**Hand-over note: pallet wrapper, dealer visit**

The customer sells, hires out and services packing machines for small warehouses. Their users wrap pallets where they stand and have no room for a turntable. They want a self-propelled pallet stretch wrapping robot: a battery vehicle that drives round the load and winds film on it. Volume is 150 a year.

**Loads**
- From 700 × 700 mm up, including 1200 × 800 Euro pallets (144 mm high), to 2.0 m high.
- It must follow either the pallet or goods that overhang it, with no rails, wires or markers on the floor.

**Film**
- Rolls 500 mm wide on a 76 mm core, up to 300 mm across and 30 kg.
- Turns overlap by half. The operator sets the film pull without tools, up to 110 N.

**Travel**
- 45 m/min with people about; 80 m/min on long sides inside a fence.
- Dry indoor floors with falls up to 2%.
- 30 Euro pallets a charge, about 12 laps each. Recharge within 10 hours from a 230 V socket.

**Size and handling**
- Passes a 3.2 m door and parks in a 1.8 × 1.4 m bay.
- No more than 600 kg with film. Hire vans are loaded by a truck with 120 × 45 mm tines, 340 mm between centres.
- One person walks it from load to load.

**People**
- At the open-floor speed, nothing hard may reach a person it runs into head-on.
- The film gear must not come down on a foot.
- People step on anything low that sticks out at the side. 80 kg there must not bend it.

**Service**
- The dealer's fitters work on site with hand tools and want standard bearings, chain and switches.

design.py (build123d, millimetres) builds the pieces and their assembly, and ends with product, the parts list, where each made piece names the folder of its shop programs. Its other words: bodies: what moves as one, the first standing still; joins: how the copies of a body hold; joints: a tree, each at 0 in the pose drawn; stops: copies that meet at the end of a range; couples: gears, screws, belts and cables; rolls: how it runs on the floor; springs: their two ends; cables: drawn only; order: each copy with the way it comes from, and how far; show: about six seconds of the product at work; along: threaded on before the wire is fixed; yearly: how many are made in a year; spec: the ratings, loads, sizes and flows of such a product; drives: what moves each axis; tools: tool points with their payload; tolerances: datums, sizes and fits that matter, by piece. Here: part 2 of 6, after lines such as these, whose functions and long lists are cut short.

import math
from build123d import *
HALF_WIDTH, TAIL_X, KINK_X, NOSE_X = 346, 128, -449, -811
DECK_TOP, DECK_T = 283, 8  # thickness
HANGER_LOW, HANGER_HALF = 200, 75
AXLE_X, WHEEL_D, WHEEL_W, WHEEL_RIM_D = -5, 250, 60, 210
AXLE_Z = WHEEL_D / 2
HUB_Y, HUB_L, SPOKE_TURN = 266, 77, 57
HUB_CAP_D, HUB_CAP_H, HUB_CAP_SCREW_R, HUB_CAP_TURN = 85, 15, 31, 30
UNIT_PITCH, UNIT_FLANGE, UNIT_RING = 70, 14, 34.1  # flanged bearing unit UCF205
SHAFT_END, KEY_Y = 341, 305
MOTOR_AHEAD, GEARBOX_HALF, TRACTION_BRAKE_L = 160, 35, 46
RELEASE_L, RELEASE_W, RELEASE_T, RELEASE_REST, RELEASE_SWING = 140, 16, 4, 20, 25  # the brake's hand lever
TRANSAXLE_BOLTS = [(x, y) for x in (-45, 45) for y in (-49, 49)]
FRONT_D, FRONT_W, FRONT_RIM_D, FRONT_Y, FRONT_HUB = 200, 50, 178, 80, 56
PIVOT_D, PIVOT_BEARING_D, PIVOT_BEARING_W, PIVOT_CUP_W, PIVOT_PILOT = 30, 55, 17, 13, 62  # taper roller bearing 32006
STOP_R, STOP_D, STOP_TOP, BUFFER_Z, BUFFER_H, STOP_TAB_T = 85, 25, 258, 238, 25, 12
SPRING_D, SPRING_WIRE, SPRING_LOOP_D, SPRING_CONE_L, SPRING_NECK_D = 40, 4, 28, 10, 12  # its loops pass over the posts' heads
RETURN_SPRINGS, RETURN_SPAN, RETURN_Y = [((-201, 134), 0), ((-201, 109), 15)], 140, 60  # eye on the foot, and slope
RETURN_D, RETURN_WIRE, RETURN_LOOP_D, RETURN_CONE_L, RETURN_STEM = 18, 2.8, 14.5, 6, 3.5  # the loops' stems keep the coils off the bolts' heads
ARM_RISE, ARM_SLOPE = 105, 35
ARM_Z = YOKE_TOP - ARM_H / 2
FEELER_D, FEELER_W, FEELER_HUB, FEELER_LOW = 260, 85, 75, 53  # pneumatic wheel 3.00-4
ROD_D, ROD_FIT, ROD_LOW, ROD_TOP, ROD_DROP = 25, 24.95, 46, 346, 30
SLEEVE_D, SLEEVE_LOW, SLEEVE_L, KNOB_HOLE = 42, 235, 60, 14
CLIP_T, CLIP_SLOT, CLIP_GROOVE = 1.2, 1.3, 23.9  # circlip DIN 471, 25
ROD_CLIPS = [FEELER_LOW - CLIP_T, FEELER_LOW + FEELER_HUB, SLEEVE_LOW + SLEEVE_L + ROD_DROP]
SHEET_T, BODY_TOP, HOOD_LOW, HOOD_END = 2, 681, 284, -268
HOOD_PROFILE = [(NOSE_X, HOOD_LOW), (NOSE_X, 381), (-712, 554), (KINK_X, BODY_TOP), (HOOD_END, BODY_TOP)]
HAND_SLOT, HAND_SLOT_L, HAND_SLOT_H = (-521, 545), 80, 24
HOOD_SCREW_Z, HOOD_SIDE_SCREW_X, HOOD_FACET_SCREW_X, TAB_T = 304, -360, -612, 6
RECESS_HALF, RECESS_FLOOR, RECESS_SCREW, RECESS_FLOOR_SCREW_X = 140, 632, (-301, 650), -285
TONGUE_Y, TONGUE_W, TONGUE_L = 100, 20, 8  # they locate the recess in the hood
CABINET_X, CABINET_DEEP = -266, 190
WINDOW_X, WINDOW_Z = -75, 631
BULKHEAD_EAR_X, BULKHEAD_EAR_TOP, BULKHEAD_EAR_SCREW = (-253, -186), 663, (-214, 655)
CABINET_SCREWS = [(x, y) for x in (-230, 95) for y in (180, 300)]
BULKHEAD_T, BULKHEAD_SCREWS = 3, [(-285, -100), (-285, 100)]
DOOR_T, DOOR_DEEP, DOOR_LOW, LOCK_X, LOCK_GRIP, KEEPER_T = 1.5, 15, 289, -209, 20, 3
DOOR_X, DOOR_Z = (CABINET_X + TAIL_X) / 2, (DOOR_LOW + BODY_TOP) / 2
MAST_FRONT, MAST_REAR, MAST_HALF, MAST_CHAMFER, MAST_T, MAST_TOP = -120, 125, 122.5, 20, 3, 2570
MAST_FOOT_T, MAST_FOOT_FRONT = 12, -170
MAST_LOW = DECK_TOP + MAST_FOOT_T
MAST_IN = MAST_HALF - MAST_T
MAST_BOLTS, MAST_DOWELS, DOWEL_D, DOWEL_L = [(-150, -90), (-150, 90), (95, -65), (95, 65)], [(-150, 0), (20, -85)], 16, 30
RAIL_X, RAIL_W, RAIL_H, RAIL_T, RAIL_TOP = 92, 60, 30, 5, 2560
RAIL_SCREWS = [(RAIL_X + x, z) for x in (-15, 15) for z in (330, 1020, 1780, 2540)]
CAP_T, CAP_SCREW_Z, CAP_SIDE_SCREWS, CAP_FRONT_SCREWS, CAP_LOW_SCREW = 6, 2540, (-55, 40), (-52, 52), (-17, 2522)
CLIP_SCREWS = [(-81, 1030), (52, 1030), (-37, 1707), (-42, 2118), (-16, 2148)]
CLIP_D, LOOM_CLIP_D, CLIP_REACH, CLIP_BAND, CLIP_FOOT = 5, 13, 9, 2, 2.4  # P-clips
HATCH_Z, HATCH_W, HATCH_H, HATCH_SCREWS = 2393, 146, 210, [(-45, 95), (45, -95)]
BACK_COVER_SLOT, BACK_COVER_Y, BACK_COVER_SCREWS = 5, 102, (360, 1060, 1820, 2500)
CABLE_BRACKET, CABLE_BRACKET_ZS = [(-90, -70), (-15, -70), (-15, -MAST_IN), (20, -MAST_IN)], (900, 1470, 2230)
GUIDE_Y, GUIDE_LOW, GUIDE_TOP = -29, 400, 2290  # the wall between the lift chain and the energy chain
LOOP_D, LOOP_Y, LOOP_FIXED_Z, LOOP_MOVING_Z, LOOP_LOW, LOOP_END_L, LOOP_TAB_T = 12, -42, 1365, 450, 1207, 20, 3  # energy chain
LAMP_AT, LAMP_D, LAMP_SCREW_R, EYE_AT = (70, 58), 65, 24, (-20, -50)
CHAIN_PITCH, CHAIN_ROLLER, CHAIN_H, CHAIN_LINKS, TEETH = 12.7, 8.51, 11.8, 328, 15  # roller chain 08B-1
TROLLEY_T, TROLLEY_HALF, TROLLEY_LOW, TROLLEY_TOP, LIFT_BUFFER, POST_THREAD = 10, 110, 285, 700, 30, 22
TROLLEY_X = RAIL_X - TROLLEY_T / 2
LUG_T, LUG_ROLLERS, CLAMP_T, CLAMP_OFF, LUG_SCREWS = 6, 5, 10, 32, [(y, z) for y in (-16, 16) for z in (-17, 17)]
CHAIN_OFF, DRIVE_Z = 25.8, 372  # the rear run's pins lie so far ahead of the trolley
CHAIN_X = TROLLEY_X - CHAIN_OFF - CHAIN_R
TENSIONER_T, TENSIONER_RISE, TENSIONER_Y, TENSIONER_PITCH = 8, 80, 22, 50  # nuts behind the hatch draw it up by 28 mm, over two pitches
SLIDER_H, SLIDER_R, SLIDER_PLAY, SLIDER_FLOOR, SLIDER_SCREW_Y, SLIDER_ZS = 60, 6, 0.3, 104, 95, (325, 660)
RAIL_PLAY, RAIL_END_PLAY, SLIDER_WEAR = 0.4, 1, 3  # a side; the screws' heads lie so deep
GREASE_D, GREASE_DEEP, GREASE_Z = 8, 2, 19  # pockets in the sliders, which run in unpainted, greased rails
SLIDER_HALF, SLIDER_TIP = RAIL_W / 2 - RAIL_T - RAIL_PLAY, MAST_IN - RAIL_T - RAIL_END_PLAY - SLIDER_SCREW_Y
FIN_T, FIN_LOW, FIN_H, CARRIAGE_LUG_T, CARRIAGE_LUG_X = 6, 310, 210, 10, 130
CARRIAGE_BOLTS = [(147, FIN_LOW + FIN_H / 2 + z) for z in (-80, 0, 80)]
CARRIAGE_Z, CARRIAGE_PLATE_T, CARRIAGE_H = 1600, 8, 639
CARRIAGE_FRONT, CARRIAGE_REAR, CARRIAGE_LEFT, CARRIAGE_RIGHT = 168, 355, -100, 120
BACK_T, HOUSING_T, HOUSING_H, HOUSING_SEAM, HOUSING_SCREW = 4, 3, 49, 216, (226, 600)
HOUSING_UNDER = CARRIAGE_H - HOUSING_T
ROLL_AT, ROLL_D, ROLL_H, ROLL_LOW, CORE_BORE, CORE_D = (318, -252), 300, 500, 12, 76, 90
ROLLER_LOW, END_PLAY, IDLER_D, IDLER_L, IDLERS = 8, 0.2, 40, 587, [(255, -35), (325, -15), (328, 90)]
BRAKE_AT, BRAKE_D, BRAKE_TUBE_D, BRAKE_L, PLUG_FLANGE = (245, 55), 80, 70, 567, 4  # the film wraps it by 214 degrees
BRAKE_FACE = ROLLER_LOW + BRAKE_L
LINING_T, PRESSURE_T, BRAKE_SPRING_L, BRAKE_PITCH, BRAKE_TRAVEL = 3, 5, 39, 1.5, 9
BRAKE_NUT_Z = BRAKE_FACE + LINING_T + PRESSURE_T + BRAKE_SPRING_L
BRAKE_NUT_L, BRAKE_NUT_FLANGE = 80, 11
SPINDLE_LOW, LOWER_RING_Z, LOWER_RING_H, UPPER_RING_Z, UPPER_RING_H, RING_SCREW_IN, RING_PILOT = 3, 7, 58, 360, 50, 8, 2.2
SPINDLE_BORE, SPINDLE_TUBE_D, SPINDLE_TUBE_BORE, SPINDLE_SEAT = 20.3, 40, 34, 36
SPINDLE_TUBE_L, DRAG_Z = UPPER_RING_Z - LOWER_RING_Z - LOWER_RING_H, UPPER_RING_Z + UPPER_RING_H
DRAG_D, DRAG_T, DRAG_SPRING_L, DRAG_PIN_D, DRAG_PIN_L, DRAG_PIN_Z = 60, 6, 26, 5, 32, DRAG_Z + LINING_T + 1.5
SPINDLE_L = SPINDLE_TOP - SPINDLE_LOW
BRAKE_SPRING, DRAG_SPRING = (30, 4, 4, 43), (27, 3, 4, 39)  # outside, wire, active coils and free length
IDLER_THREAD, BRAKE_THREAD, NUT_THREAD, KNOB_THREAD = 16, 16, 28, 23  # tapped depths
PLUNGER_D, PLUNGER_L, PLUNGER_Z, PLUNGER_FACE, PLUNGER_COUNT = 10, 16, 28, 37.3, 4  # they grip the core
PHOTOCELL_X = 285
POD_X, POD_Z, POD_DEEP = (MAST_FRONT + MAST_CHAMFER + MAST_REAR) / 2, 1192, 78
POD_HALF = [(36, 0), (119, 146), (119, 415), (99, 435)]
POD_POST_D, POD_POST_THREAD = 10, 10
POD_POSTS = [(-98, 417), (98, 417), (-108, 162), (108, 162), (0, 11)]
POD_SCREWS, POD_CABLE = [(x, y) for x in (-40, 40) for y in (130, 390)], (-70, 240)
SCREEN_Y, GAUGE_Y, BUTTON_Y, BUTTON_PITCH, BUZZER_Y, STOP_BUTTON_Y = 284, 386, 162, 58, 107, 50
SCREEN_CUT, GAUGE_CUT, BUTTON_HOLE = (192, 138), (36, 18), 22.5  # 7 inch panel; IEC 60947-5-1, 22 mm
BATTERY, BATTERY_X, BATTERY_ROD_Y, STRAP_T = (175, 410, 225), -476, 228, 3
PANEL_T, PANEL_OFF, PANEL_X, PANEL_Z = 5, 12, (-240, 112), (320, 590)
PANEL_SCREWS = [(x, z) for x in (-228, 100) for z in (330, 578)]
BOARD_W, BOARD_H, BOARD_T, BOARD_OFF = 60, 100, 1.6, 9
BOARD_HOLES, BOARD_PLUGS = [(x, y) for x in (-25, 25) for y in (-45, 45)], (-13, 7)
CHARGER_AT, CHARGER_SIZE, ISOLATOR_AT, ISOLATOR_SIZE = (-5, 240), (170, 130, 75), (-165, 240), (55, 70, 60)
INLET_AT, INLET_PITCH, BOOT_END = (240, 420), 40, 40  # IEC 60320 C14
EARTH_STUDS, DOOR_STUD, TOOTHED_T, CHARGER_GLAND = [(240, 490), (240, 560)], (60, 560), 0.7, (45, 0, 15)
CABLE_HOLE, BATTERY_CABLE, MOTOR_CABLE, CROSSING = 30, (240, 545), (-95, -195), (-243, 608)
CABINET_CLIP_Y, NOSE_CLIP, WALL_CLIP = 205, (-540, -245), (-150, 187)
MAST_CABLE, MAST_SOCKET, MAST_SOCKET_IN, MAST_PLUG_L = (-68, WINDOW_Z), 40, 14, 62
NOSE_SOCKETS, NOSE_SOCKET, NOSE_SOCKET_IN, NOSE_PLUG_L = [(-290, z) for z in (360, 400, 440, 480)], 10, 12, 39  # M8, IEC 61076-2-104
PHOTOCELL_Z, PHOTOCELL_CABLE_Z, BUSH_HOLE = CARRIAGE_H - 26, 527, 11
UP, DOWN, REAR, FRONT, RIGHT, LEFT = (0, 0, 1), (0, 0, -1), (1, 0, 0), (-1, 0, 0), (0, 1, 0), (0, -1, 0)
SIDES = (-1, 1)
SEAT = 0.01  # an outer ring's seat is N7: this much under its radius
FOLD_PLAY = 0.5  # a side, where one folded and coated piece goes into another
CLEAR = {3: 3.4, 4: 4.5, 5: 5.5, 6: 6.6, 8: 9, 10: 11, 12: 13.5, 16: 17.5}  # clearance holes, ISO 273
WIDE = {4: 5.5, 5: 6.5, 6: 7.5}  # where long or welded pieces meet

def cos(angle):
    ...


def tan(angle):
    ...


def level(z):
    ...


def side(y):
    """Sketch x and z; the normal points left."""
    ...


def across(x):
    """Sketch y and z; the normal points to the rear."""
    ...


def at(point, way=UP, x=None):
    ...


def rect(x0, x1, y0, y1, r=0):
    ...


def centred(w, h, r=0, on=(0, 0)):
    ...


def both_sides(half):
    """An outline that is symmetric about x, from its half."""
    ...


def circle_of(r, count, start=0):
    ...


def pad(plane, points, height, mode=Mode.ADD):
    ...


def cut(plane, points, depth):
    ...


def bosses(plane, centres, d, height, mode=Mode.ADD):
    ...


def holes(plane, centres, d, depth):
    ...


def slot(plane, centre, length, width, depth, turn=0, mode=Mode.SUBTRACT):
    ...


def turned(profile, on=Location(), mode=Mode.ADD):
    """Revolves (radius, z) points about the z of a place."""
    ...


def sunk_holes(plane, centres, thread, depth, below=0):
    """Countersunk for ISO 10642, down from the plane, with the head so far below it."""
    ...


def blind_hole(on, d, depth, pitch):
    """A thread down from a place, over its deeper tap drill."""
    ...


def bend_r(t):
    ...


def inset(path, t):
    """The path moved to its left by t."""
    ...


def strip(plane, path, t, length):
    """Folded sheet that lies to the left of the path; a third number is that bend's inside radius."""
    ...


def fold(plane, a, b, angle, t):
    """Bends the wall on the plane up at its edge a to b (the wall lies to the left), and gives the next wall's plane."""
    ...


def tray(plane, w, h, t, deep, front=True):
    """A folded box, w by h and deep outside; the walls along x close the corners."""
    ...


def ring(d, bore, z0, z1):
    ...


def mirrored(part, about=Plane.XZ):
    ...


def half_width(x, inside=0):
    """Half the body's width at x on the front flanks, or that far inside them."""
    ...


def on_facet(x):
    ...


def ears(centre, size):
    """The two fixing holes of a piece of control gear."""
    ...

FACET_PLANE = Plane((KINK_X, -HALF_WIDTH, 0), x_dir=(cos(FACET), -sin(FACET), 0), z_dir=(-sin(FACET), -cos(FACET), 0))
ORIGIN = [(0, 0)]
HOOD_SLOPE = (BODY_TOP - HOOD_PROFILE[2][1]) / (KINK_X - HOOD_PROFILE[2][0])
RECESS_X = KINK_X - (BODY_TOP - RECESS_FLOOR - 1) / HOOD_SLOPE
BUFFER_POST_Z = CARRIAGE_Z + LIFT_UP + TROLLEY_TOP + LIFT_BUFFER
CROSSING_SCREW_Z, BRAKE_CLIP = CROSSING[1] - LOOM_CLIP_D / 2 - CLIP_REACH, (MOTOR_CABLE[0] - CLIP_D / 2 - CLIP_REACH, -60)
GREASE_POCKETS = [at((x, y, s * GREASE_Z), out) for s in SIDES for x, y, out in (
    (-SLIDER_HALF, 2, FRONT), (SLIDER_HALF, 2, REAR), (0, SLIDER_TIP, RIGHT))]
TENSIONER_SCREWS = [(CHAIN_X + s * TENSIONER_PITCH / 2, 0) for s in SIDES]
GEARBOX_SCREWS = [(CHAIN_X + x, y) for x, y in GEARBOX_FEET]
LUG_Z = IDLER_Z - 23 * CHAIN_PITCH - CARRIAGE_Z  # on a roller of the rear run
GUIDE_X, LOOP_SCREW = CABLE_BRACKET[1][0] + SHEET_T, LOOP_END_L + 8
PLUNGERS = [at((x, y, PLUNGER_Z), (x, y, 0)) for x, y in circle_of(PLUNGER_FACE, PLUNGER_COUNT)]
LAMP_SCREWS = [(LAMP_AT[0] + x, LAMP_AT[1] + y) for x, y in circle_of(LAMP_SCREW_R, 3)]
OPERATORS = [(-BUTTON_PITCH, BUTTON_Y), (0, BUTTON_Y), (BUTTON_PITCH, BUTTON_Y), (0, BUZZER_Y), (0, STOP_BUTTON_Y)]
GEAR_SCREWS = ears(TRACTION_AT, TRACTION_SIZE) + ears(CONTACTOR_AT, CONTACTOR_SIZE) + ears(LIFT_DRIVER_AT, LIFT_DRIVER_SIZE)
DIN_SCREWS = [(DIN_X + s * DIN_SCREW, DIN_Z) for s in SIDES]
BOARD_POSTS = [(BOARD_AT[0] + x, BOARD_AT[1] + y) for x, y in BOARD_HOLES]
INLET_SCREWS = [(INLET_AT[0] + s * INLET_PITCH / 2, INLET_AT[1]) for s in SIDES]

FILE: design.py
def make_rod_sleeve():
    r, bore = SLEEVE_D / 2 - 0.1, ROD_D / 2 + 0.1
    with BuildPart() as sleeve:
        turned([(bore + 0.5, 0), (r - 1, 0), (r, 1), (r, SLEEVE_L - 1), (r - 1, SLEEVE_L), (bore + 0.5, SLEEVE_L), (bore, SLEEVE_L - 0.5), (bore, 0.5)])
        holes(Plane.YZ, [(0, ARM_Z + ARM_RISE - SLEEVE_LOW)], 8, SLEEVE_D)
    return sleeve.part


def make_feeler_rod():
    r, length = ROD_FIT / 2, ROD_TOP - ROD_LOW
    with BuildPart() as rod:
        turned([(0, 0), (r - 1, 0), (r, 1), (r, length - 1), (r - 1, length), (0, length)])
        for z in ROD_CLIPS:
            turned(centred(2, CLIP_SLOT, on=(CLIP_GROOVE / 2 + 1, z + CLIP_T / 2 - ROD_LOW)), mode=Mode.SUBTRACT)
    return rod.part


# ---- Hood and cabinets

def make_hood_top():
    legs = [Vector(*b) - Vector(*a) for a, b in zip(HOOD_PROFILE, HOOD_PROFILE[1:])]
    turns = [0, *[a.get_angle(b) for a, b in zip(legs, legs[1:])], 0]
    widths = [half_width(max(x - 1, NOSE_X), SHEET_T) for x, _ in HOOD_PROFILE[:-1]]
    wall = Plane((NOSE_X, 0, HOOD_LOW), x_dir=RIGHT, z_dir=REAR)
    with BuildPart() as top:
        for k, leg in enumerate(legs):
            length = leg.length - 2 * SHEET_T * (tan(turns[k] / 2) + tan(turns[k + 1] / 2))
            near, far = widths[k], widths[min(k + 1, 3)]
            pad(wall, [(-near, 0), (near, 0), (far, length), (-far, length)], SHEET_T)
            if k == 2:
                slope = wall
            if turns[k + 1]:
                wall = fold(wall, (far, length), (-far, length), turns[k + 1], SHEET_T)
        start = slope.to_local_coords(Vector(RECESS_X, 0, RECESS_FLOOR + 1)).Y
        cut(slope.offset(-1), rect(-RECESS_HALF - SHEET_T, RECESS_HALF + SHEET_T, start, 600), 200)
        for s in SIDES:
            pad(slope, centred(TONGUE_W, TONGUE_L, on=(s * TONGUE_Y, start + TONGUE_L / 2)), SHEET_T)
        holes(across(NOSE_X), [(0, HOOD_SCREW_Z)], WIDE[6], SHEET_T)
    return top.part


def make_left_hood_side():
    brow = [(on_facet(x), z) for x, z in HOOD_PROFILE[1:3]]
    with BuildPart() as flank:
        strip(level(HOOD_LOW), [(NOSE_X, -half_width(NOSE_X)), (KINK_X, -HALF_WIDTH), (HOOD_END, -HALF_WIDTH)], SHEET_T, BODY_TOP - HOOD_LOW)
        cut(FACET_PLANE.offset(1), [*brow, (-1, BODY_TOP), (brow[0][0], BODY_TOP)], -SHEET_T - 2)
        slot(FACET_PLANE, (on_facet(HAND_SLOT[0]), HAND_SLOT[1]), HAND_SLOT_L, HAND_SLOT_H, -SHEET_T)
        holes(FACET_PLANE, [(on_facet(HOOD_FACET_SCREW_X), HOOD_SCREW_Z)], WIDE[6], -SHEET_T)
        holes(side(-HALF_WIDTH), [(HOOD_SIDE_SCREW_X, HOOD_SCREW_Z)], WIDE[6], -SHEET_T)
    return flank.part


def make_right_hood_side():
    return mirrored(make_left_hood_side())


def make_hood_recess():
    y, low, front = RECESS_HALF + SHEET_T, RECESS_FLOOR - SHEET_T, RECESS_X + 0.9
    toe = front + 8
    with BuildPart() as recess:
        strip(across(front), [(-y, BODY_TOP), (-y, low), (y, low), (y, BODY_TOP)], SHEET_T, HOOD_END - front)
        cut(side(y), [(toe, BODY_TOP - (KINK_X - toe) * HOOD_SLOPE), (KINK_X, BODY_TOP), (toe, BODY_TOP)], 2 * y)
        for s in SIDES:
            cut(level(low), rect(front, toe, s * (y - 2 * SHEET_T - 1), s * y), BODY_TOP - low)  # bend reliefs
            cut(level(low), centred(6, TONGUE_W + 2 * FOLD_PLAY, on=(front, s * TONGUE_Y)), SHEET_T)
        holes(side(y), [RECESS_SCREW], WIDE[5], 2 * y)
        holes(level(low), [(RECESS_FLOOR_SCREW_X, 0)], WIDE[5], SHEET_T)
    return recess.part


def make_bulkhead():
    x, y, top = CABINET_X + BULKHEAD_T, RECESS_HALF - 1, RECESS_FLOOR - BULKHEAD_T
    (front, rear), root, height = BULKHEAD_EAR_X, RECESS_HALF - 2 * BULKHEAD_T, BULKHEAD_EAR_TOP - RECESS_FLOOR - BULKHEAD_T
    half = (rear - front) / 2
    with BuildPart() as bulkhead:
        strip(side(y), [(x - 32, DECK_TOP), (x, DECK_TOP), (x, top), (MAST_FRONT - 1.5, top)], BULKHEAD_T, 2 * y)
        for s in SIDES:
            cut(level(top), rect(front - BULKHEAD_T, rear + BULKHEAD_T, s * (root - BULKHEAD_T), s * y), BULKHEAD_T)  # bend reliefs
            pad(level(top), rect(front, rear, s * (root - BULKHEAD_T), s * root), BULKHEAD_T)
            ear = fold(level(top), *[(end, s * root) for end in BULKHEAD_EAR_X[::-s]], 90, BULKHEAD_T)
            pad(ear, [(-half, 0), (half, 0), (half, height, 12), (-half, height, 12)], BULKHEAD_T)
        holes(side(RECESS_HALF), [BULKHEAD_EAR_SCREW], WIDE[5], 2 * RECESS_HALF)
        holes(level(DECK_TOP), BULKHEAD_SCREWS, CLEAR[6], BULKHEAD_T)
        holes(across(CABINET_X), [(0, CROSSING_SCREW_Z)], CLEAR[5], BULKHEAD_T)
    return bulkhead.part


def make_hood_saddle():
    y, low = RECESS_HALF + SHEET_T + FOLD_PLAY + BULKHEAD_T, RECESS_FLOOR - SHEET_T - BULKHEAD_T
    with BuildPart() as saddle:
        strip(across(CABINET_X - 50), [(-y, low + 36), (-y, low), (y, low), (y, low + 36)], BULKHEAD_T, 50)
        holes(side(y), [RECESS_SCREW], CLEAR[5], 2 * y)
        holes(level(low), [(RECESS_FLOOR_SCREW_X, 0)], CLEAR[5], BULKHEAD_T)
        holes(level(low), BULKHEAD_SCREWS, 18, BULKHEAD_T)  # for the driver
    return saddle.part


def cabinet(s):
    """The folded box on side s, open toward its door."""
    wall = Plane((DOOR_X, s * RECESS_HALF, (DECK_TOP + BODY_TOP) / 2), x_dir=REAR, z_dir=(0, s, 0))
    tray(wall, TAIL_X - CABINET_X, BODY_TOP - DECK_TOP, SHEET_T, CABINET_DEEP)
    cut(side(s * RECESS_HALF), centred(70, 64, 12, (WINDOW_X, WINDOW_Z)), -s * SHEET_T)
    holes(side(s * RECESS_HALF), [BULKHEAD_EAR_SCREW], WIDE[5], -s * SHEET_T)
    holes(side(s * RECESS_HALF), [CROSSING], CABLE_HOLE, -s * SHEET_T)
    holes(across(CABINET_X), [(s * CABINET_CLIP_Y, CROSSING_SCREW_Z)], CLEAR[5], SHEET_T)
    holes(level(DECK_TOP), [(x, s * y) for x, y in CABINET_SCREWS], CLEAR[6], SHEET_T)
    holes(across(CABINET_X), [(s * BATTERY_CABLE[0], BATTERY_CABLE[1])], CABLE_HOLE, SHEET_T)


def make_left_cabinet():
    with BuildPart() as box:
        cabinet(-1)
        holes(side(-RECESS_HALF), PANEL_SCREWS, 7.1, SHEET_T)
        holes(level(DECK_TOP), [MOTOR_CABLE], CABLE_HOLE, SHEET_T)
        holes(across(CABINET_X), NOSE_SOCKETS, NOSE_SOCKET + 0.3, SHEET_T)
    return box.part


def make_right_cabinet():
    with BuildPart() as box:
        cabinet(1)
        holes(level(DECK_TOP), ears(CHARGER_AT, CHARGER_SIZE) + ears(ISOLATOR_AT, ISOLATOR_SIZE), CLEAR[5], SHEET_T)
        cut(across(TAIL_X), centred(27.5, 20, 2, INLET_AT), -SHEET_T)  # IEC 60320 C14
        holes(across(TAIL_X), INLET_SCREWS, CLEAR[3], -SHEET_T)
        holes(across(TAIL_X), EARTH_STUDS, 5, -SHEET_T)  # masked round the earth studs
    return box.part


def make_door():
    with BuildPart() as door:
        tray(Plane.XY, TAIL_X - CABINET_X, BODY_TOP - DOOR_LOW, DOOR_T, DOOR_DEEP)
        with BuildSketch():
            with Locations((LOCK_X - DOOR_X, 0)):
                Circle(9.6)
                Rectangle(20, 16.2, mode=Mode.INTERSECT)  # cam lock 19
        extrude(amount=DOOR_T, mode=Mode.SUBTRACT)
    return door.part


def make_lock_keeper():
    with BuildPart() as keeper:
        pad(Plane.XY, [(0, -10), (20, -10, 6), (20, 10, 6), (0, 10)], KEEPER_T)
    return keeper.part


def make_battery_tray():
    with BuildPart() as pan:
        tray(Plane.XY, 2 * BATTERY[0] + 8, BATTERY[1] + 8, SHEET_T, 25)
    return pan.part


def make_battery_strap():
    with BuildPart() as strap:
        strip(side(BATTERY_ROD_Y + 15), [(-30, 20), (-30, 0), (30, 0), (30, 20)], STRAP_T, 2 * BATTERY_ROD_Y + 30)
        holes(Plane.XY, [(0, s * BATTERY_ROD_Y) for s in SIDES], CLEAR[8], STRAP_T)
    return strap.part


def make_wiring_plate():
    with BuildPart() as plate:
        pad(Plane.XY, rect(*PANEL_X, *PANEL_Z, 5), PANEL_T)
        holes(Plane.XY, PANEL_SCREWS, CLEAR[5], PANEL_T)
        holes(Plane.XY, GEAR_SCREWS + DIN_SCREWS, 5, PANEL_T)
        holes(Plane.XY, BOARD_POSTS, 4.2, PANEL_T)
    return plate.part


def make_interface_board():
    with BuildPart() as board:
        pad(Plane.XY, centred(BOARD_W, BOARD_H), BOARD_T)
        holes(Plane.XY, BOARD_HOLES, 3.2, BOARD_T)
    return board.part


# ---- Mast and lift

def make_mast_foot():
    with BuildPart() as foot:
        pad(Plane.XY, rect(MAST_FOOT_FRONT, TAIL_X, -MAST_HALF - 10, MAST_HALF + 10, 10), MAST_FOOT_T)
        holes(Plane.XY, MAST_BOLTS, 12, MAST_FOOT_T)
        holes(Plane.XY, MAST_DOWELS, DOWEL_D + 0.5, MAST_FOOT_T)
        holes(Plane.XY, [(RAIL_X, 0), *GEARBOX_SCREWS], 8, MAST_FOOT_T)
    return foot.part

def make_mast_shell():
    half = [(MAST_REAR, MAST_HALF), (MAST_FRONT + MAST_CHAMFER, MAST_HALF), (MAST_FRONT, MAST_HALF - MAST_CHAMFER)]
    front, left = across(MAST_FRONT), side(-MAST_HALF)
    with BuildPart() as shell:
        strip(level(MAST_LOW), both_sides(half), MAST_T, MAST_TOP - MAST_LOW)
        holes(left, RAIL_SCREWS, WIDE[5], -2 * MAST_HALF)  # wide, so that the rails can be set parallel
        holes(left, [(x, CAP_SCREW_Z) for x in CAP_SIDE_SCREWS], CLEAR[6], -2 * MAST_HALF)
        holes(front, [(y, CAP_SCREW_Z) for y in CAP_FRONT_SCREWS], CLEAR[6], MAST_T)
        holes(left, [CAP_LOW_SCREW], CLEAR[6], -MAST_T)
        cut(front, centred(HATCH_W - 16, HATCH_H - 38, 15, (0, HATCH_Z)), MAST_T)  # reaches the chain's tensioner
        holes(front, [(y, HATCH_Z + z) for y, z in HATCH_SCREWS], CLEAR[5], MAST_T)
        holes(left, [(POD_X + x, POD_Z + y) for x, y in POD_SCREWS] + CLIP_SCREWS, CLEAR[5], -MAST_T)
        holes(left, [(POD_X + POD_CABLE[0], POD_Z + POD_CABLE[1])], CABLE_HOLE, -MAST_T)
        holes(left, [MAST_CABLE], MAST_SOCKET + 0.5, -MAST_T)
    return shell.part


def make_mast_hatch():
    with BuildPart() as hatch:
        pad(Plane.XY, centred(HATCH_W, HATCH_H, 3), DOOR_T)
        holes(Plane.XY, HATCH_SCREWS, CLEAR[5], DOOR_T)
    return hatch.part


def make_mast_cap():
    edge, front, top = CAP_T + bend_r(CAP_T), MAST_FRONT + MAST_T, Plane((0, 0, 0), x_dir=REAR, z_dir=DOWN)
    x0, x1, y, corner, deep = -80, 54, 70, MAST_CHAMFER - 1, MAST_TOP - CAP_LOW_SCREW[1] + 10 - edge
    rim = MAST_IN - FOLD_PLAY
    root_x, root_y = front + edge, rim - edge
    half = [(root_x, y), (root_x + CAP_T, y), (root_x + CAP_T, y + CAP_T), (front + 0.3, y + CAP_T), (front + 0.3, rim - corner),
            (front + corner, rim), (x0 - CAP_T, rim), (x0 - CAP_T, root_y - CAP_T), (x0, root_y - CAP_T), (x0, root_y), (x1, root_y),
            (x1, root_y - CAP_T), (x1 + CAP_T, root_y - CAP_T), (x1 + CAP_T, rim), (MAST_REAR, rim)]
    with BuildPart() as cap:
        pad(top, both_sides(half), CAP_T)
        pad(fold(top, (root_x, y), (root_x, -y), 90, CAP_T), rect(-y, y, 0, deep), CAP_T)
        for a, b in (((x0, -root_y), (x1, -root_y)), ((x1, root_y), (x0, root_y))):
            pad(fold(top, a, b, 90, CAP_T), rect((x0 - x1) / 2, (x1 - x0) / 2, 0, deep), CAP_T)
        holes(side(MAST_IN), [(x, CAP_SCREW_Z - MAST_TOP) for x in CAP_SIDE_SCREWS], 6, 2 * MAST_IN)
        holes(side(-rim), [(CAP_LOW_SCREW[0], CAP_LOW_SCREW[1] - MAST_TOP)], 6, -CAP_T)
        holes(across(front), [(y, CAP_SCREW_Z - MAST_TOP) for y in CAP_FRONT_SCREWS], 6, CAP_T)
        holes(Plane.XY, TENSIONER_SCREWS + [EYE_AT], CLEAR[8], -CAP_T)
        holes(Plane.XY, LAMP_SCREWS, CLEAR[5], -CAP_T)
        holes(Plane.XY, [LAMP_AT], BUSH_HOLE, -CAP_T)
    return cap.part


def make_left_back_cover():
    x = RAIL_X + RAIL_W / 2 + SHEET_T
    with BuildPart() as cover:
        strip(level(MAST_LOW + 2), [(x, 0.5 - MAST_IN), (x, -BACK_COVER_SLOT), (x - 16, -BACK_COVER_SLOT)], SHEET_T, MAST_TOP - CAP_T - MAST_LOW - 3)
        for z in BACK_COVER_SCREWS:
            slot(across(x), (-BACK_COVER_Y, z), 9, WIDE[4], -SHEET_T, 90)
    return cover.part


def make_right_back_cover():
    return mirrored(make_left_back_cover())


def make_left_rail():
    half = RAIL_W / 2
    with BuildPart() as rail:
        strip(level(MAST_LOW), [(-half, RAIL_H), (-half, 0), (half, 0), (half, RAIL_H)], RAIL_T, RAIL_TOP - MAST_LOW)
        holes(Plane.XZ, [(x - RAIL_X, z) for x, z in RAIL_SCREWS], 5, -RAIL_T)
        holes(across(half), [(MAST_IN - BACK_COVER_Y, z) for z in BACK_COVER_SCREWS], 4, -RAIL_T)
    return rail.part


def make_right_rail():
    return mirrored(make_left_rail(), Plane.YZ)


def make_cable_bracket():
    with BuildPart() as bracket:
        strip(Plane.XY, CABLE_BRACKET, SHEET_T, 20)
    return bracket.part


def make_cable_guide():
    with BuildPart() as guide:
        strip(level(GUIDE_LOW), [(TROLLEY_X - 18, GUIDE_Y), (GUIDE_X, GUIDE_Y), (GUIDE_X, GUIDE_Y - 70)], SHEET_T, GUIDE_TOP - GUIDE_LOW)
        holes(across(GUIDE_X), [(LOOP_Y, LOOP_FIXED_Z + LOOP_SCREW)], CLEAR[4], SHEET_T)
    return guide.part


def make_sensor_tab():
    with BuildPart() as tab:
        pad(Plane.XY, [(-50, -15), (15, -15, 8), (15, 15, 8), (-50, 15)], TAB_T)
        holes(Plane.XY, ORIGIN, 12, TAB_T)
    return tab.part


def make_buffer_post():
    with BuildPart() as post:
        bosses(Plane.XY, ORIGIN, STOP_D, MAST_TOP - CAP_T - BUFFER_POST_Z)
        blind_hole(at((0, 0, 0), DOWN), 8, POST_THREAD, 1.25)
    return post.part


def make_tensioner():
    y = TENSIONER_Y + TENSIONER_T
    with BuildPart() as bracket:
        strip(across(-40), [(y, -25), (y, TENSIONER_RISE), (-20, TENSIONER_RISE)], TENSIONER_T, 80)
        holes(side(y), ORIGIN, CLEAR[16], TENSIONER_T)
        holes(level(TENSIONER_RISE), [(x - CHAIN_X, y) for x, y in TENSIONER_SCREWS], CLEAR[8], -TENSIONER_T)
    return bracket.part


def make_trolley_plate():
    with BuildPart() as plate:
        pad(Plane.XY, rect(-TROLLEY_HALF, TROLLEY_HALF, TROLLEY_LOW, TROLLEY_TOP, 3), TROLLEY_T)
        holes(Plane.XY, [(0, PHOTOCELL_CABLE_Z)], BUSH_HOLE, TROLLEY_T)
        for s in SIDES:
            for z in SLIDER_ZS:
                cut(Plane.XY, rect(s * SLIDER_FLOOR, s * TROLLEY_HALF, z - SLIDER_H / 2 - SLIDER_PLAY, z + SLIDER_H / 2 + SLIDER_PLAY), TROLLEY_T)
            holes(Plane.XY, [(s * SLIDER_SCREW_Y, z) for z in SLIDER_ZS], 5, TROLLEY_T)
        holes(Plane.XY, [(y, LUG_Z + z) for y, z in LUG_SCREWS], CLEAR[6], TROLLEY_T)
        holes(Plane.XY, [(LOOP_Y, LOOP_MOVING_Z + LOOP_SCREW)], 4, TROLLEY_T)
    return plate.part


def make_trolley_fin():
    with BuildPart() as fin:
        pad(Plane.XY, rect(TROLLEY_X + TROLLEY_T, CARRIAGE_FRONT - 5, FIN_LOW, FIN_LOW + FIN_H), FIN_T)
        holes(Plane.XY, CARRIAGE_BOLTS, CLEAR[10], FIN_T)
    return fin.part


def make_slider():
    half, tip, r = SLIDER_HALF, SLIDER_TIP, GREASE_D / 2
    with BuildPart() as slider:
        pad(level(-SLIDER_H / 2), [(-half, -11), (half, -11), (half, tip, SLIDER_R), (-half, tip, SLIDER_R)], SLIDER_H)
        cut(level(-SLIDER_H / 2), rect(-TROLLEY_T / 2, TROLLEY_T / 2 + SLIDER_PLAY, -11, SLIDER_FLOOR - SLIDER_SCREW_Y), SLIDER_H)
        sunk_holes(Plane((-half, 0, 0), x_dir=RIGHT, z_dir=FRONT), ORIGIN, 5, 2 * half, SLIDER_WEAR)
        for place in GREASE_POCKETS:
            turned([(0, 0), (r, 0), (r, -GREASE_DEEP), (0, -GREASE_DEEP - 0.6 * r)], place, Mode.SUBTRACT)
    return slider.part


def make_chain_lug():
    """A comb whose teeth stand between the rollers of the 08B-1 chain; x = 0 is the line of its pins."""
    tip, seat = -4.5, CHAIN_ROLLER + 0.2
    half = ((LUG_ROLLERS + 1) * CHAIN_PITCH - seat) / 2
    with BuildPart() as lug:
        pad(Plane.XY, both_sides([(tip, half, 1), (CHAIN_OFF, half)]), LUG_T)
        for k in range(LUG_ROLLERS):
            slot(Plane.XY, (tip, (k - LUG_ROLLERS // 2) * CHAIN_PITCH), seat - 2 * tip, seat, LUG_T)
    return lug.part


def make_chain_clamp():
    with BuildPart() as clamp:
        pad(Plane.XY, centred(48, 60, 6), CLAMP_T)  # keeps the chain in the comb
        holes(Plane.XY, LUG_SCREWS, 6, CLAMP_T)
    return clamp.part


# ---- Film carriage

def make_carriage_plate():
    x, y = ROLL_AT
    with BuildPart() as plate:
        pad(Plane.XY,
            [(CARRIAGE_FRONT, CARRIAGE_RIGHT), (CARRIAGE_FRONT, CARRIAGE_LEFT, 5), (x - 100, CARRIAGE_LEFT, 40), (x - 24, y - 32, 25),
             (CARRIAGE_REAR, y - 32, 25), (CARRIAGE_REAR, CARRIAGE_RIGHT, 15)],
            -CARRIAGE_PLATE_T)
        holes(Plane.XY, IDLERS, CLEAR[6], -CARRIAGE_PLATE_T)
        holes(Plane.XY, [BRAKE_AT], CLEAR[8], -CARRIAGE_PLATE_T)
        holes(Plane.XY, [ROLL_AT], 12, -CARRIAGE_PLATE_T)
    return plate.part


def make_carriage_back():
    left, right, ear = CARRIAGE_LEFT + HOUSING_T + FOLD_PLAY, CARRIAGE_RIGHT - HOUSING_T - FOLD_PLAY, HOUSING_SCREW[0] + 12
    top, web = HOUSING_UNDER - 3, across(CARRIAGE_FRONT)
    with BuildPart() as back:
        strip(Plane.XY, [(ear, right), (CARRIAGE_FRONT, right), (CARRIAGE_FRONT, left), (ear, left)], BACK_T, top)
        cut(side(right), [(CARRIAGE_FRONT + 30, 0), (ear, 0), (ear, CARRIAGE_H - HOUSING_H), (CARRIAGE_FRONT + 30, CARRIAGE_H - HOUSING_H, 4)], right - left)
        holes(side(right), [HOUSING_SCREW], CLEAR[6], right - left)
        holes(web, [(0, PHOTOCELL_CABLE_Z)], BUSH_HOLE, BACK_T)
        cut(web, rect(BRAKE_AT[1] - 10.3, BRAKE_AT[1] + 10.3, BRAKE_FACE, top), BACK_T)  # holds the pressure plate's tail
    return back.part


def make_carriage_lug():
    with BuildPart() as lug:
        pad(Plane.XY, [(CARRIAGE_FRONT, FIN_LOW), (CARRIAGE_FRONT, FIN_LOW + FIN_H), (CARRIAGE_LUG_X, FIN_LOW + FIN_H, 8), (CARRIAGE_LUG_X, FIN_LOW, 8)],
            CARRIAGE_LUG_T)
        holes(Plane.XY, CARRIAGE_BOLTS, 10, CARRIAGE_LUG_T)
    return lug.part


def make_carriage_housing():
    centre = ((CARRIAGE_FRONT + CARRIAGE_REAR) / 2, (CARRIAGE_LEFT + CARRIAGE_RIGHT) / 2, CARRIAGE_H)
    with BuildPart() as housing:
        tray(Plane(centre, x_dir=REAR, z_dir=DOWN), CARRIAGE_REAR - CARRIAGE_FRONT, CARRIAGE_RIGHT - CARRIAGE_LEFT, HOUSING_T, HOUSING_H, front=False)
        for y, s in ((CARRIAGE_LEFT, 1), (CARRIAGE_RIGHT, -1)):
            cut(level(CARRIAGE_H), rect(CARRIAGE_FRONT, HOUSING_SEAM, y, y + s * (2 * HOUSING_T + 1)), -HOUSING_H)  # the back's flanges show here
        holes(level(CARRIAGE_H), IDLERS, CLEAR[6], -HOUSING_T)
        holes(level(CARRIAGE_H), [BRAKE_AT], 22.4, -HOUSING_T)
        holes(side(CARRIAGE_RIGHT), [HOUSING_SCREW], CLEAR[6], CARRIAGE_RIGHT - CARRIAGE_LEFT)
        holes(side(CARRIAGE_RIGHT), [(PHOTOCELL_X, PHOTOCELL_Z)], 18.5, HOUSING_T)
    return housing.part


def make_idler_tube():
    r, length, bore = IDLER_D / 2, IDLER_L, 16 - SEAT
    with BuildPart() as tube:
        turned([(16.5, 0), (r - 0.5, 0), (r, 0.5), (r, length - 0.5), (r - 0.5, length), (16.5, length), (bore, length - 0.5), (bore, length - 10),
                (14, length - 10), (14, 10), (bore, 10), (bore, 0.5)])  # seats for 6201
    return tube.part


def make_idler_shaft():
    low, high, top = ROLLER_LOW + 10 + END_PLAY, ROLLER_LOW + IDLER_L - 10, HOUSING_UNDER
    with BuildPart() as shaft:
        turned([(0, 0), (5.5, 0), (6, 0.5), (6, low), (8, low), (8, high), (6, high), (6, top - 0.5), (5.5, top), (0, top)])
        blind_hole(at((0, 0, 0), DOWN), 6, IDLER_THREAD, 1)
        blind_hole(at((0, 0, top)), 6, IDLER_THREAD, 1)
    return shaft.part


def make_brake_tube():
    r, length = BRAKE_TUBE_D / 2, BRAKE_L - 2 * PLUG_FLANGE
    with BuildPart() as tube:
        turned([(31.5, 0), (r, 0), (r, length), (31.5, length), (31, length - 0.5), (31, length - 18), (30, length - 18), (30, 18), (31, 18), (31, 0.5)])
    return tube.part


def make_brake_sleeve():
    with BuildPart() as sleeve:
        ring(BRAKE_D, BRAKE_TUBE_D + 0.1, 0, BRAKE_L - 2 * PLUG_FLANGE - 4)
    return sleeve.part


def make_roller_plug():
    with BuildPart() as plug:
        turned([(20.5, 0), (38.5, 0), (39, 0.5), (39, PLUG_FLANGE), (31.03, PLUG_FLANGE), (31.03, 19), (30.4, 20), (17, 20), (17, 13),
                (20 - SEAT, 13), (20 - SEAT, 0.5)])  # seat for 6203
    return plug.part


def make_brake_shaft():
    low, high, stop, top = ROLLER_LOW + 13 + END_PLAY, BRAKE_FACE - 13, BRAKE_NUT_Z - BRAKE_TRAVEL, BRAKE_NUT_Z + 16
    with BuildPart() as shaft:
        turned([(0, 0), (8, 0), (8.5, 0.5), (8.5, low), (11, low), (11, high), (8.5, high), (8.5, stop - 0.5), (8, stop), (4.9, stop),
                (4.9, stop + 3), (6, stop + 3), (6, top - 1.2), (4.8, top), (0, top)])  # M12 x 1.5
        blind_hole(at((0, 0, 0), DOWN), 8, BRAKE_THREAD, 1.25)
    return shaft.part


def make_pressure_plate():
    with BuildPart() as plate:
        bosses(Plane.XY, ORIGIN, BRAKE_D - 2, PRESSURE_T)
        pad(Plane.XY, rect(CARRIAGE_FRONT - 4 - BRAKE_AT[0], 0, -10, 10, 2), PRESSURE_T)
        holes(Plane.XY, ORIGIN, 17.5, PRESSURE_T)
    return plate.part


def make_brake_nut():
    with BuildPart() as nut:
        turned([(0, 0), (15.5, 0), (16, 0.5), (16, BRAKE_NUT_FLANGE), (11, BRAKE_NUT_FLANGE), (11, BRAKE_NUT_L - 0.5), (10.5, BRAKE_NUT_L), (0, BRAKE_NUT_L)])
        blind_hole(at((0, 0, 0), DOWN), 12, NUT_THREAD, BRAKE_PITCH)
        blind_hole(at((0, 0, BRAKE_NUT_L)), 10, KNOB_THREAD, 1.5)
    return nut.part


def make_coil(d, wire, length):
    with BuildPart() as coil:
        ring(d, d - 2 * wire, 0, length)
    return coil.part


def make_brake_spring():
    return make_coil(*BRAKE_SPRING[:2], BRAKE_SPRING_L)


def make_drag_spring():
    return make_coil(*DRAG_SPRING[:2], DRAG_SPRING_L)


def make_spindle_post():
    top = SPINDLE_L
    with BuildPart() as post:
        turned([(0, -27), (4.6, -27), (6, -25.6), (6, -3), (4.7, -3), (4.7, 0), (10, 0), (10, top), (4.7, top), (4.7, top + 3), (6, top + 3),
                (6, top + 23.6), (4.6, top + 25), (0, top + 25)])  # M12 at both ends
        holes(across(-10), [(0, DRAG_PIN_Z - SPINDLE_LOW)], DRAG_PIN_D, 20)
    return post.part


def make_drag_plate():
    with BuildPart() as plate:
        ring(DRAG_D, SPINDLE_BORE + 0.2, 0, DRAG_T)
        slot(Plane.XY, (0, 0), DRAG_PIN_L + 6, DRAG_PIN_D + 0.4, DRAG_T)  # the pin keeps it from turning
    return plate.part


def make_lower_core_ring():
    seat, r, top, bore, spigot = ROLL_LOW - LOWER_RING_Z, CORE_BORE / 2 - 0.3, LOWER_RING_H, SPINDLE_BORE / 2, SPINDLE_SEAT / 2 + 0.045
    with BuildPart() as core_ring:
        turned([(bore, 0), (54, 0), (55, 1), (55, seat), (r, seat), (r, top - 12), (r - 7, top), (spigot, top), (spigot, top + 14),
                (spigot - 1, top + 15), (bore, top + 15)])  # for a 76 mm core
        holes(Plane.YZ, [(0, top + RING_SCREW_IN)], RING_PILOT, SPINDLE_SEAT)
        for place in PLUNGERS:
            turned([(0, 1), (PLUNGER_D / 2, 1), (PLUNGER_D / 2, -PLUNGER_L), (0, -PLUNGER_L - 0.3 * PLUNGER_D)], place, Mode.SUBTRACT)
    return core_ring.part


def make_upper_core_ring():
    r, top, bore, spigot = CORE_BORE / 2 - 0.3, UPPER_RING_H, SPINDLE_BORE / 2, SPINDLE_SEAT / 2 + 0.045
    with BuildPart() as core_ring:
        turned([(bore, -15), (spigot - 1, -15), (spigot, -14), (spigot, 0), (r - 2, 0), (r, 2), (r, top - 22), (r - 7, top), (bore, top)])  # for a 76 mm core
        holes(Plane.YZ, [(0, -RING_SCREW_IN)], RING_PILOT, SPINDLE_SEAT)
    return core_ring.part


def make_spindle_tube():
    r, seat, bore, length = SPINDLE_TUBE_D / 2, SPINDLE_SEAT / 2, SPINDLE_TUBE_BORE / 2, SPINDLE_TUBE_L
    with BuildPart() as tube:
        turned([(seat + 0.5, 0), (r, 0), (r, length), (seat + 0.5, length), (seat, length - 0.5), (seat, length - 17), (bore, length - 17),
                (bore, 17), (seat, 17), (seat, 0.5)])
        holes(Plane.YZ, [(0, RING_SCREW_IN), (0, length - RING_SCREW_IN)], CLEAR[3], SPINDLE_TUBE_D)
    return tube.part


# ---- Control pod

def pod_outline(inside):
    half = inset([(0, 0), *POD_HALF, (0, POD_HALF[-1][1])], inside)[1:-1]
    r = 2 * SHEET_T - inside
    return [*[(x, y, r) for x, y in half], *[(-x, y, r) for x, y in reversed(half)]]


def make_pod_rim():
    with BuildPart() as rim:
        strip(Plane.XY, [(0, 0), *POD_HALF, (0, POD_HALF[-1][1])], SHEET_T, POD_DEEP)
    return rim.part


def make_pod_back():
    with BuildPart() as back:
        pad(Plane.XY, pod_outline(SHEET_T), SHEET_T)
        holes(Plane.XY, POD_SCREWS, CLEAR[5], SHEET_T)
        holes(Plane.XY, [POD_CABLE], CABLE_HOLE + 12, SHEET_T)
    return back.part


def make_pod_post():
    with BuildPart() as post:
        bosses(Plane.XY, ORIGIN, POD_POST_D, POD_DEEP - SHEET_T)
        blind_hole(at((0, 0, POD_DEEP - SHEET_T)), 5, POD_POST_THREAD, 0.8)
    return post.part


def make_pod_face():
    with BuildPart() as face:
        pad(Plane.XY, pod_outline(0), SHEET_T)
        holes(Plane.XY, POD_POSTS, CLEAR[5], SHEET_T)
        cut(Plane.XY, centred(*SCREEN_CUT, 1, (0, SCREEN_Y)), SHEET_T)
        cut(Plane.XY, centred(*GAUGE_CUT, 1, (0, GAUGE_Y)), SHEET_T)
        holes(Plane.XY, OPERATORS, BUTTON_HOLE, SHEET_T)
    return face.part


# ---- Standard parts

PITCH = {3: 0.5, 4: 0.7, 5: 0.8, 6: 1, 8: 1.25, 10: 1.5, 12: 1.75, 16: 2}
KEY_AF = {3: 2, 4: 2.5, 5: 3, 6: 4, 8: 5, 10: 6, 12: 8}
HEX_AF = {8: 13, 10: 16, 12: 18, 16: 24}
WELD_NUT = {4: (9, 3.5), 5: (10, 4), 6: (11, 5)}


def hexagon(plane, af, height, mode=Mode.ADD):
    pad(plane, circle_of(af / 2 / cos(30), 6), height, mode)


def shank(d, length):
    return [(0, -length), (0.4 * d, -length), (d / 2, 0.1 * d - length)]


def make_button_screw(d, length):  # ISO 7380
    r, h = {3: 2.85, 4: 3.8, 5: 4.75, 6: 5.25, 8: 7}[d], 0.55 * d
    with BuildPart() as screw:
        turned([*shank(d, length), (d / 2, 0), (r, 0), (r, 0.65 * h, 0.45 * h), (0.4 * d, h), (0, h)])
        hexagon(level(h), KEY_AF[d], -0.6 * h, Mode.SUBTRACT)
    return screw.part


def make_cap_screw(d, length):  # ISO 4762
    r = {4: 3.5, 6: 5, 8: 6.5, 10: 8}[d]
    with BuildPart() as screw:
        turned([*shank(d, length), (d / 2, 0), (r, 0), (r, 0.9 * d), (r - 0.1 * d, d), (0, d)])
        hexagon(level(d), {4: 3, 6: 5, 8: 6, 10: 8}[d], -0.55 * d, Mode.SUBTRACT)
    return screw.part


def make_sunk_screw(d, length):  # ISO 10642
    with BuildPart() as screw:
        turned([*shank(d, length), (d / 2, -0.62 * d), (1.12 * d, 0), (0, 0)])
        hexagon(Plane.XY, KEY_AF[d], -0.38 * d, Mode.SUBTRACT)
    return screw.part


def make_hex_bolt(d, length):  # ISO 4017
    with BuildPart() as bolt:
        turned([*shank(d, length), (d / 2, 0), (0, 0)])
        hexagon(Plane.XY, HEX_AF[d], {8: 5.3, 10: 6.4, 12: 7.5, 16: 10}[d])
    return bolt.part


def make_set_screw():  # ISO 4026, M6 x 8
    with BuildPart() as screw:
        turned([*shank(6, 8), (3, 0), (0, 0)])
        hexagon(Plane.XY, 3, -3.5, Mode.SUBTRACT)
    return screw.part


def make_tapping_screw():  # ISO 7049, 2.9 x 9.5
    with BuildPart() as screw:
        turned([(0, -9.5), (0.3, -9.5), (1.45, -7.2), (1.45, 0), (2.75, 0), (2.75, 2.4, 1), (0, 2.4)])
    return screw.part


def make_rod(d, z0, z1):
    with BuildPart() as rod:
        bosses(level(z0), ORIGIN, d, z1 - z0)
    return rod.part


def make_nut(d, af, height, collar=0):
    with BuildPart() as nut:
        hexagon(Plane.XY, af, height)
        if collar:
            bosses(level(height), ORIGIN, af - 1.1, collar)  # holds the nylon ring
        holes(Plane.XY, ORIGIN, d, height + collar)
    return nut.part


def make_weld_nut(d):  # DIN 929
    return make_nut(d, *WELD_NUT[d])


def make_ring(bore, d, height):
    with BuildPart() as washer:
        ring(d, bore, 0, height)
    return washer.part


def make_inner_ring(bore, d, width):
    return make_ring(bore, bore + 0.32 * (d - bore), width)


def make_outer_ring(bore, d, width):
    land = 0.32 * (d - bore)
    with BuildPart() as outer:
        ring(d, d - land, 0, width)
        ring(d - land, bore + land + 0.1, 0.3, width - 0.3)  # balls and shields
    return outer.part


def make_circlip(groove, t, wide):  # DIN 471
    with BuildPart() as clip:
        bosses(Plane.XY, [(0, 0.2 * wide)], groove + 1.6 * wide, t)
        pad(Plane.XY, rect(-2 * wide, 2 * wide, -groove / 2 - 1.2 * wide, 0, 1), t)
        holes(Plane.XY, ORIGIN, groove, t)
        cut(Plane.XY, rect(-0.7 * wide, 0.7 * wide, -groove, 0), t)
    return clip.part


def make_key(w, h, length):  # DIN 6885 A, along z, rising along x
    with BuildPart() as key:
        slot(Plane.YZ, (0, 0), length, w, h, 90, Mode.ADD)
    return key.part


def make_pivot_cup():  # 32006, the outer ring with its back on z = 0
    r = PIVOT_BEARING_D / 2
    with BuildPart() as cup:
        turned([(22.1, 0), (r, 0, 1), (r, PIVOT_CUP_W), (22.1 + PIVOT_CUP_W * tan(16), PIVOT_CUP_W)])
    return cup.part


def make_pivot_cone():  # 32006, the inner ring; its rollers and cage are one band
    r, back = PIVOT_D / 2, PIVOT_BEARING_W
    with BuildPart() as cone:
        turned([(r, 0), (17.8, 0), (17.8, 1.5), (22.05 + 1.5 * tan(16), 1.5), (22.05 + PIVOT_CUP_W * tan(16), PIVOT_CUP_W), (21.7, back - 2), (21.7, back),
                (r, back, 1)])
    return cone.part


def make_pivot_nut():
    r = PIVOT_D / 2
    with BuildPart() as nut:
        turned([(r, 0), (19, 0), (22.5, 2), (22.5, 8), (19.5, 10.5), (r, 10.5)])
        for x, y in circle_of(22.5, 4):
            cut(Plane.XY, centred(5, 5, on=(x, y)), 10.5)
    return nut.part


def make_ball_plunger():  # with its ball pushed in by the core
    r, out = PLUNGER_D / 2 + 0.045, CORE_BORE / 2 - PLUNGER_FACE
    with BuildPart() as plunger:
        turned([(0, -PLUNGER_L), (r, -PLUNGER_L), (r, 0), (0, 0)])
        with Locations((0, 0, out - 3.5)):
            Sphere(3.5)
    return plunger.part


def make_weld_stud():  # ISO 13918 PT, M5 x 12
    with BuildPart() as stud:
        turned([(0, 0), (3.25, 0), (3.25, 1), (2.5, 1), (2.5, 11.5), (2, 12), (0, 12)])
    return stud.part


def make_p_clip(d):
    centre = (-d / 2 - CLIP_REACH, d / 2 + CLIP_BAND)
    with BuildPart() as clip:
        bosses(side(6), [centre], d + 2 * CLIP_BAND, 12)
        pad(Plane.XY, rect(centre[0], 5.5, -6, 6), CLIP_FOOT)
        holes(side(6), [centre], d + 0.1, 12)
        holes(Plane.XY, ORIGIN, 5.3, CLIP_FOOT)
    return clip.part


def make_loop_end():
    with BuildPart() as end:
        pad(Plane.XY, rect(-7, 7, -LOOP_SCREW, 6), LOOP_TAB_T)
        pad(Plane.XY, rect(-7, 7, -LOOP_SCREW, LOOP_END_L - LOOP_SCREW), LOOP_D)
        holes(Plane.XY, ORIGIN, CLEAR[4], LOOP_TAB_T)
    return end.part


def make_buffer(d, h, thread, stud):
    with BuildPart() as buffer:
        turned([*shank(thread, stud), (thread / 2, 0), (d / 2, 0), (d / 2, h, 2), (0, h)])
    return buffer.part


def make_star_knob(d, h, hub, thread, stud):  # DIN 6336
    with BuildPart() as knob:
        turned([*shank(thread, stud), (thread / 2, 0), (hub / 2, 0), (hub / 2, h / 2), (d / 2, 0.7 * h), (d / 2, h, 3), (0, h)])
        holes(level(h / 2), circle_of(0.6 * d, 7), 0.36 * d, h)
    return knob.part


def make_eye_bolt():  # DIN 580, M8
    with BuildPart() as eye:
        turned([*shank(8, 13), (4, 0), (10, 0), (10, 3), (5, 6), (0, 6)])
        with Locations(at((0, 0, 18.5), RIGHT)):
            Torus(14, 4)
    return eye.part


def make_pull_spring(span, d, wire, loop_d, cone, pin, stem=0):
    """Close-wound, on pins that stand span apart; each end cones down to a small loop, which the pull bends less than a full one."""
    coil, loop = d / 2, loop_d / 2
    r, eye = loop - wire / 2, loop - wire - pin / 2
    start = eye + r + stem - wire / 4
    outside = [(loop, start), (coil, start + cone), (coil, span - start - cone), (loop, span - start)]
    with BuildPart() as spring:
        turned([*outside, *[(x - wire, z) for x, z in reversed(outside)]])
        for z, way in ((eye, 1), (span - eye, -1)):
            turned(centred(wire, wire, 0.4 * wire, (r, 0)), at((0, 0, z), RIGHT, REAR))
            bosses(level(z + way * (r + stem)), ORIGIN, 2 * r, way * wire / 3)
            if stem:
                pad(level(z + way * r), centred(wire, wire, 0.4 * wire), way * stem)
    return spring.part


def make_steering_spring(span):
    return make_pull_spring(span, SPRING_D, SPRING_WIRE, SPRING_LOOP_D, SPRING_CONE_L, SPRING_NECK_D)

def make_tiller_spring():
    return make_pull_spring(RETURN_SPAN, RETURN_D, RETURN_WIRE, RETURN_LOOP_D, RETURN_CONE_L, 8, RETURN_STEM)


def make_grommet(t):
    r, lip = CABLE_HOLE / 2, 2.2 if t == SHEET_T else 3
    with BuildPart() as grommet:
        turned([(r - 3, -lip), (r + 3.5, -lip), (r + 3.5, 0), (r, 0), (r, t), (r + 3.5, t), (r + 3.5, t + lip), (r - 3, t + lip)])
    return grommet.part


def make_cable_bush():
    r = BUSH_HOLE / 2
    with BuildPart() as bush:
        turned([(r - 2, -CAP_T), (r, -CAP_T), (r, 0), (r + 2, 0), (r + 2, 1), (r - 2, 1)])
    return bush.part


# ---- Bought drive parts

def make_transaxle_housing():
    top = HANGER_LOW - AXLE_Z
    with BuildPart() as housing:
        slot(side(GEARBOX_HALF), (-MOTOR_AHEAD / 2, 0), MOTOR_AHEAD + 136, 136, 2 * GEARBOX_HALF, mode=Mode.ADD)
        bosses(side(60), ORIGIN, 64, 120)
        pad(level(top - 12), centred(112, 122, 8), 12)
        holes(level(top - 12), TRANSAXLE_BOLTS, CLEAR[8], 12)
        holes(side(60), ORIGIN, 30.1, 120)
    return housing.part


def make_traction_motor():
    with BuildPart() as motor:
        turned([(0, 0), (66, 0), (66, 12), (62.5, 12), (62.5, 145), (64, 145), (64, 172, 6), (0, 172)])
        pad(level(105), rect(55, 82, -22, 22, 4), 40)  # terminal box
    return motor.part


def make_traction_brake():
    end, top = TRACTION_BRAKE_L, TRACTION_BRAKE_L + RELEASE_T + 0.2
    with BuildPart() as brake:
        turned([(0, 0), (52, 0), (52, 8), (47, 8), (47, end, 4), (6, end), (6, top), (10, top), (10, top + 2), (0, top + 2)])
        for turn, s in ((RELEASE_REST, 1), (RELEASE_REST + RELEASE_SWING, -1)):
            bosses(level(end).rotated((0, 0, -turn)), [(34, s * (RELEASE_W / 2 + 3))], 6, RELEASE_T)  # the lever's stops
    return brake.part


def make_release_lever():
    with BuildPart() as lever:
        slot(Plane.XY, (RELEASE_L / 2, 0), RELEASE_L + RELEASE_W, RELEASE_W, RELEASE_T, mode=Mode.ADD)
        bosses(Plane.XY, [(0, 0), (RELEASE_L, 0)], 28, RELEASE_T)
        holes(Plane.XY, ORIGIN, 12.1, RELEASE_T)
    return lever.part


def make_half_shaft():
    shoulder = HUB_Y - UNIT_RING
    with BuildPart() as shaft:
        turned([(0, 5), (15, 5), (15, shoulder), (12.5, shoulder), (12.5, SHAFT_END - 1), (11.5, SHAFT_END), (0, SHAFT_END)])
        slot(across(8.5), (0, KEY_Y), 50, 8, 5, 90)
        blind_hole(at((0, 0, SHAFT_END)), 8, 20, 1.25)
    return shaft.part


def make_unit_housing():  # UCF205, with its outer ring
    with BuildPart() as housing:
        pad(Plane.XY, centred(95, 95, 12), UNIT_FLANGE)
        turned([(0, 0), (34, 0), (34, UNIT_FLANGE), (31, 27), (0, 27)])
        holes(Plane.XY, ORIGIN, 33.8, 27)
        holes(Plane.XY, circle_of(UNIT_PITCH / 2 / cos(45), 4, 45), 12, UNIT_FLANGE)
    return housing.part


def make_rear_wheel_centre():
    r, low, web = WHEEL_RIM_D / 2, 9, 36
    high = low + WHEEL_W
    with BuildPart() as centre:
        turned([(12.5, 0), (30, 0), (34, web, 5), (r - 9, web, 5), (r - 7, low), (r, low), (r, high), (r - 7, high), (r - 9, web + 8, 5),
                (42, web + 8, 5), (40, HUB_L), (12.5, HUB_L)])
        for k in range(4):
            quarter = Plane.XY.rotated((0, 0, 90 * k))
            pad(Plane(quarter.origin + quarter.y_dir * 4, x_dir=quarter.x_dir, z_dir=-quarter.y_dir),
                [(36, web + 4), (r - 4, web + 4), (r - 4, high - 3), (36, HUB_L - 6)], 8)  # rib
            cut(quarter, [(15, 52, 6), (39, 39, 25), (52, 15, 6), (85, 15, 6), (74, 74, 75), (15, 85, 6)], HUB_L)  # window
        cut(Plane.XY, rect(0, 15.8, -4, 4), HUB_L)  # keyway, DIN 6885
        holes(level(HUB_L), circle_of(HUB_CAP_SCREW_R, 4, HUB_CAP_TURN), 5, -14)
    return centre.part


def make_tread(d, rim, low, width):
    with BuildPart() as tread:
        turned([(rim / 2, low), (d / 2, low, 4), (d / 2, low + width, 4), (rim / 2, low + width)])
    return tread.part


def make_front_wheel_centre():
    r, hub, seat = FRONT_RIM_D / 2, FRONT_HUB, 23.5 - SEAT
    with BuildPart() as centre:
        turned([(seat, 0), (32, 0), (34, 10), (r - 15, 10), (r - 12, 0), (r, 0), (r, FRONT_W), (r - 12, FRONT_W), (r - 15, FRONT_W - 7),
                (33, FRONT_W - 7), (31, hub), (seat, hub), (seat, hub - 14), (20.5, hub - 14), (20.5, 14), (seat, 14)])  # seats for 6204
    return centre.part


def make_feeler_rim():
    mid = FEELER_HUB / 2
    half = [(26, -36.5), (28.5, -36.5), (28.5, -2), (47.5, -2), (47.5, -30), (61, -30), (61, -27.5), (50, -27.5)]
    with BuildPart() as rim:
        turned([(r, mid + z) for r, z in both_sides(half)])
        for x, y in circle_of(39, 4, 45):
            hexagon(Plane((x, y, mid - 8)), 13, 16)  # bolts through the two halves
    return rim.part


def make_feeler_bearings():
    with BuildPart() as bearings:
        ring(30, ROD_D, 0, FEELER_HUB)
        ring(51.9, 30, 1, 16)
        ring(51.9, 30, FEELER_HUB - 16, FEELER_HUB - 1)
    return bearings.part


def make_feeler_tyre():
    mid, r, w = FEELER_HUB / 2, FEELER_D / 2, FEELER_W / 2
    with BuildPart() as tyre:
        turned([(x, mid + z, *k) for x, z, *k in both_sides([(50, -27.5), (61, -27.5), (72, -w, 14), (r, -w, 30)])])
        for s in SIDES:
            holes(level(mid + s * 8), circle_of(r + 3, 30, 3 * s), 14, s * w)  # tread blocks
    return tyre.part
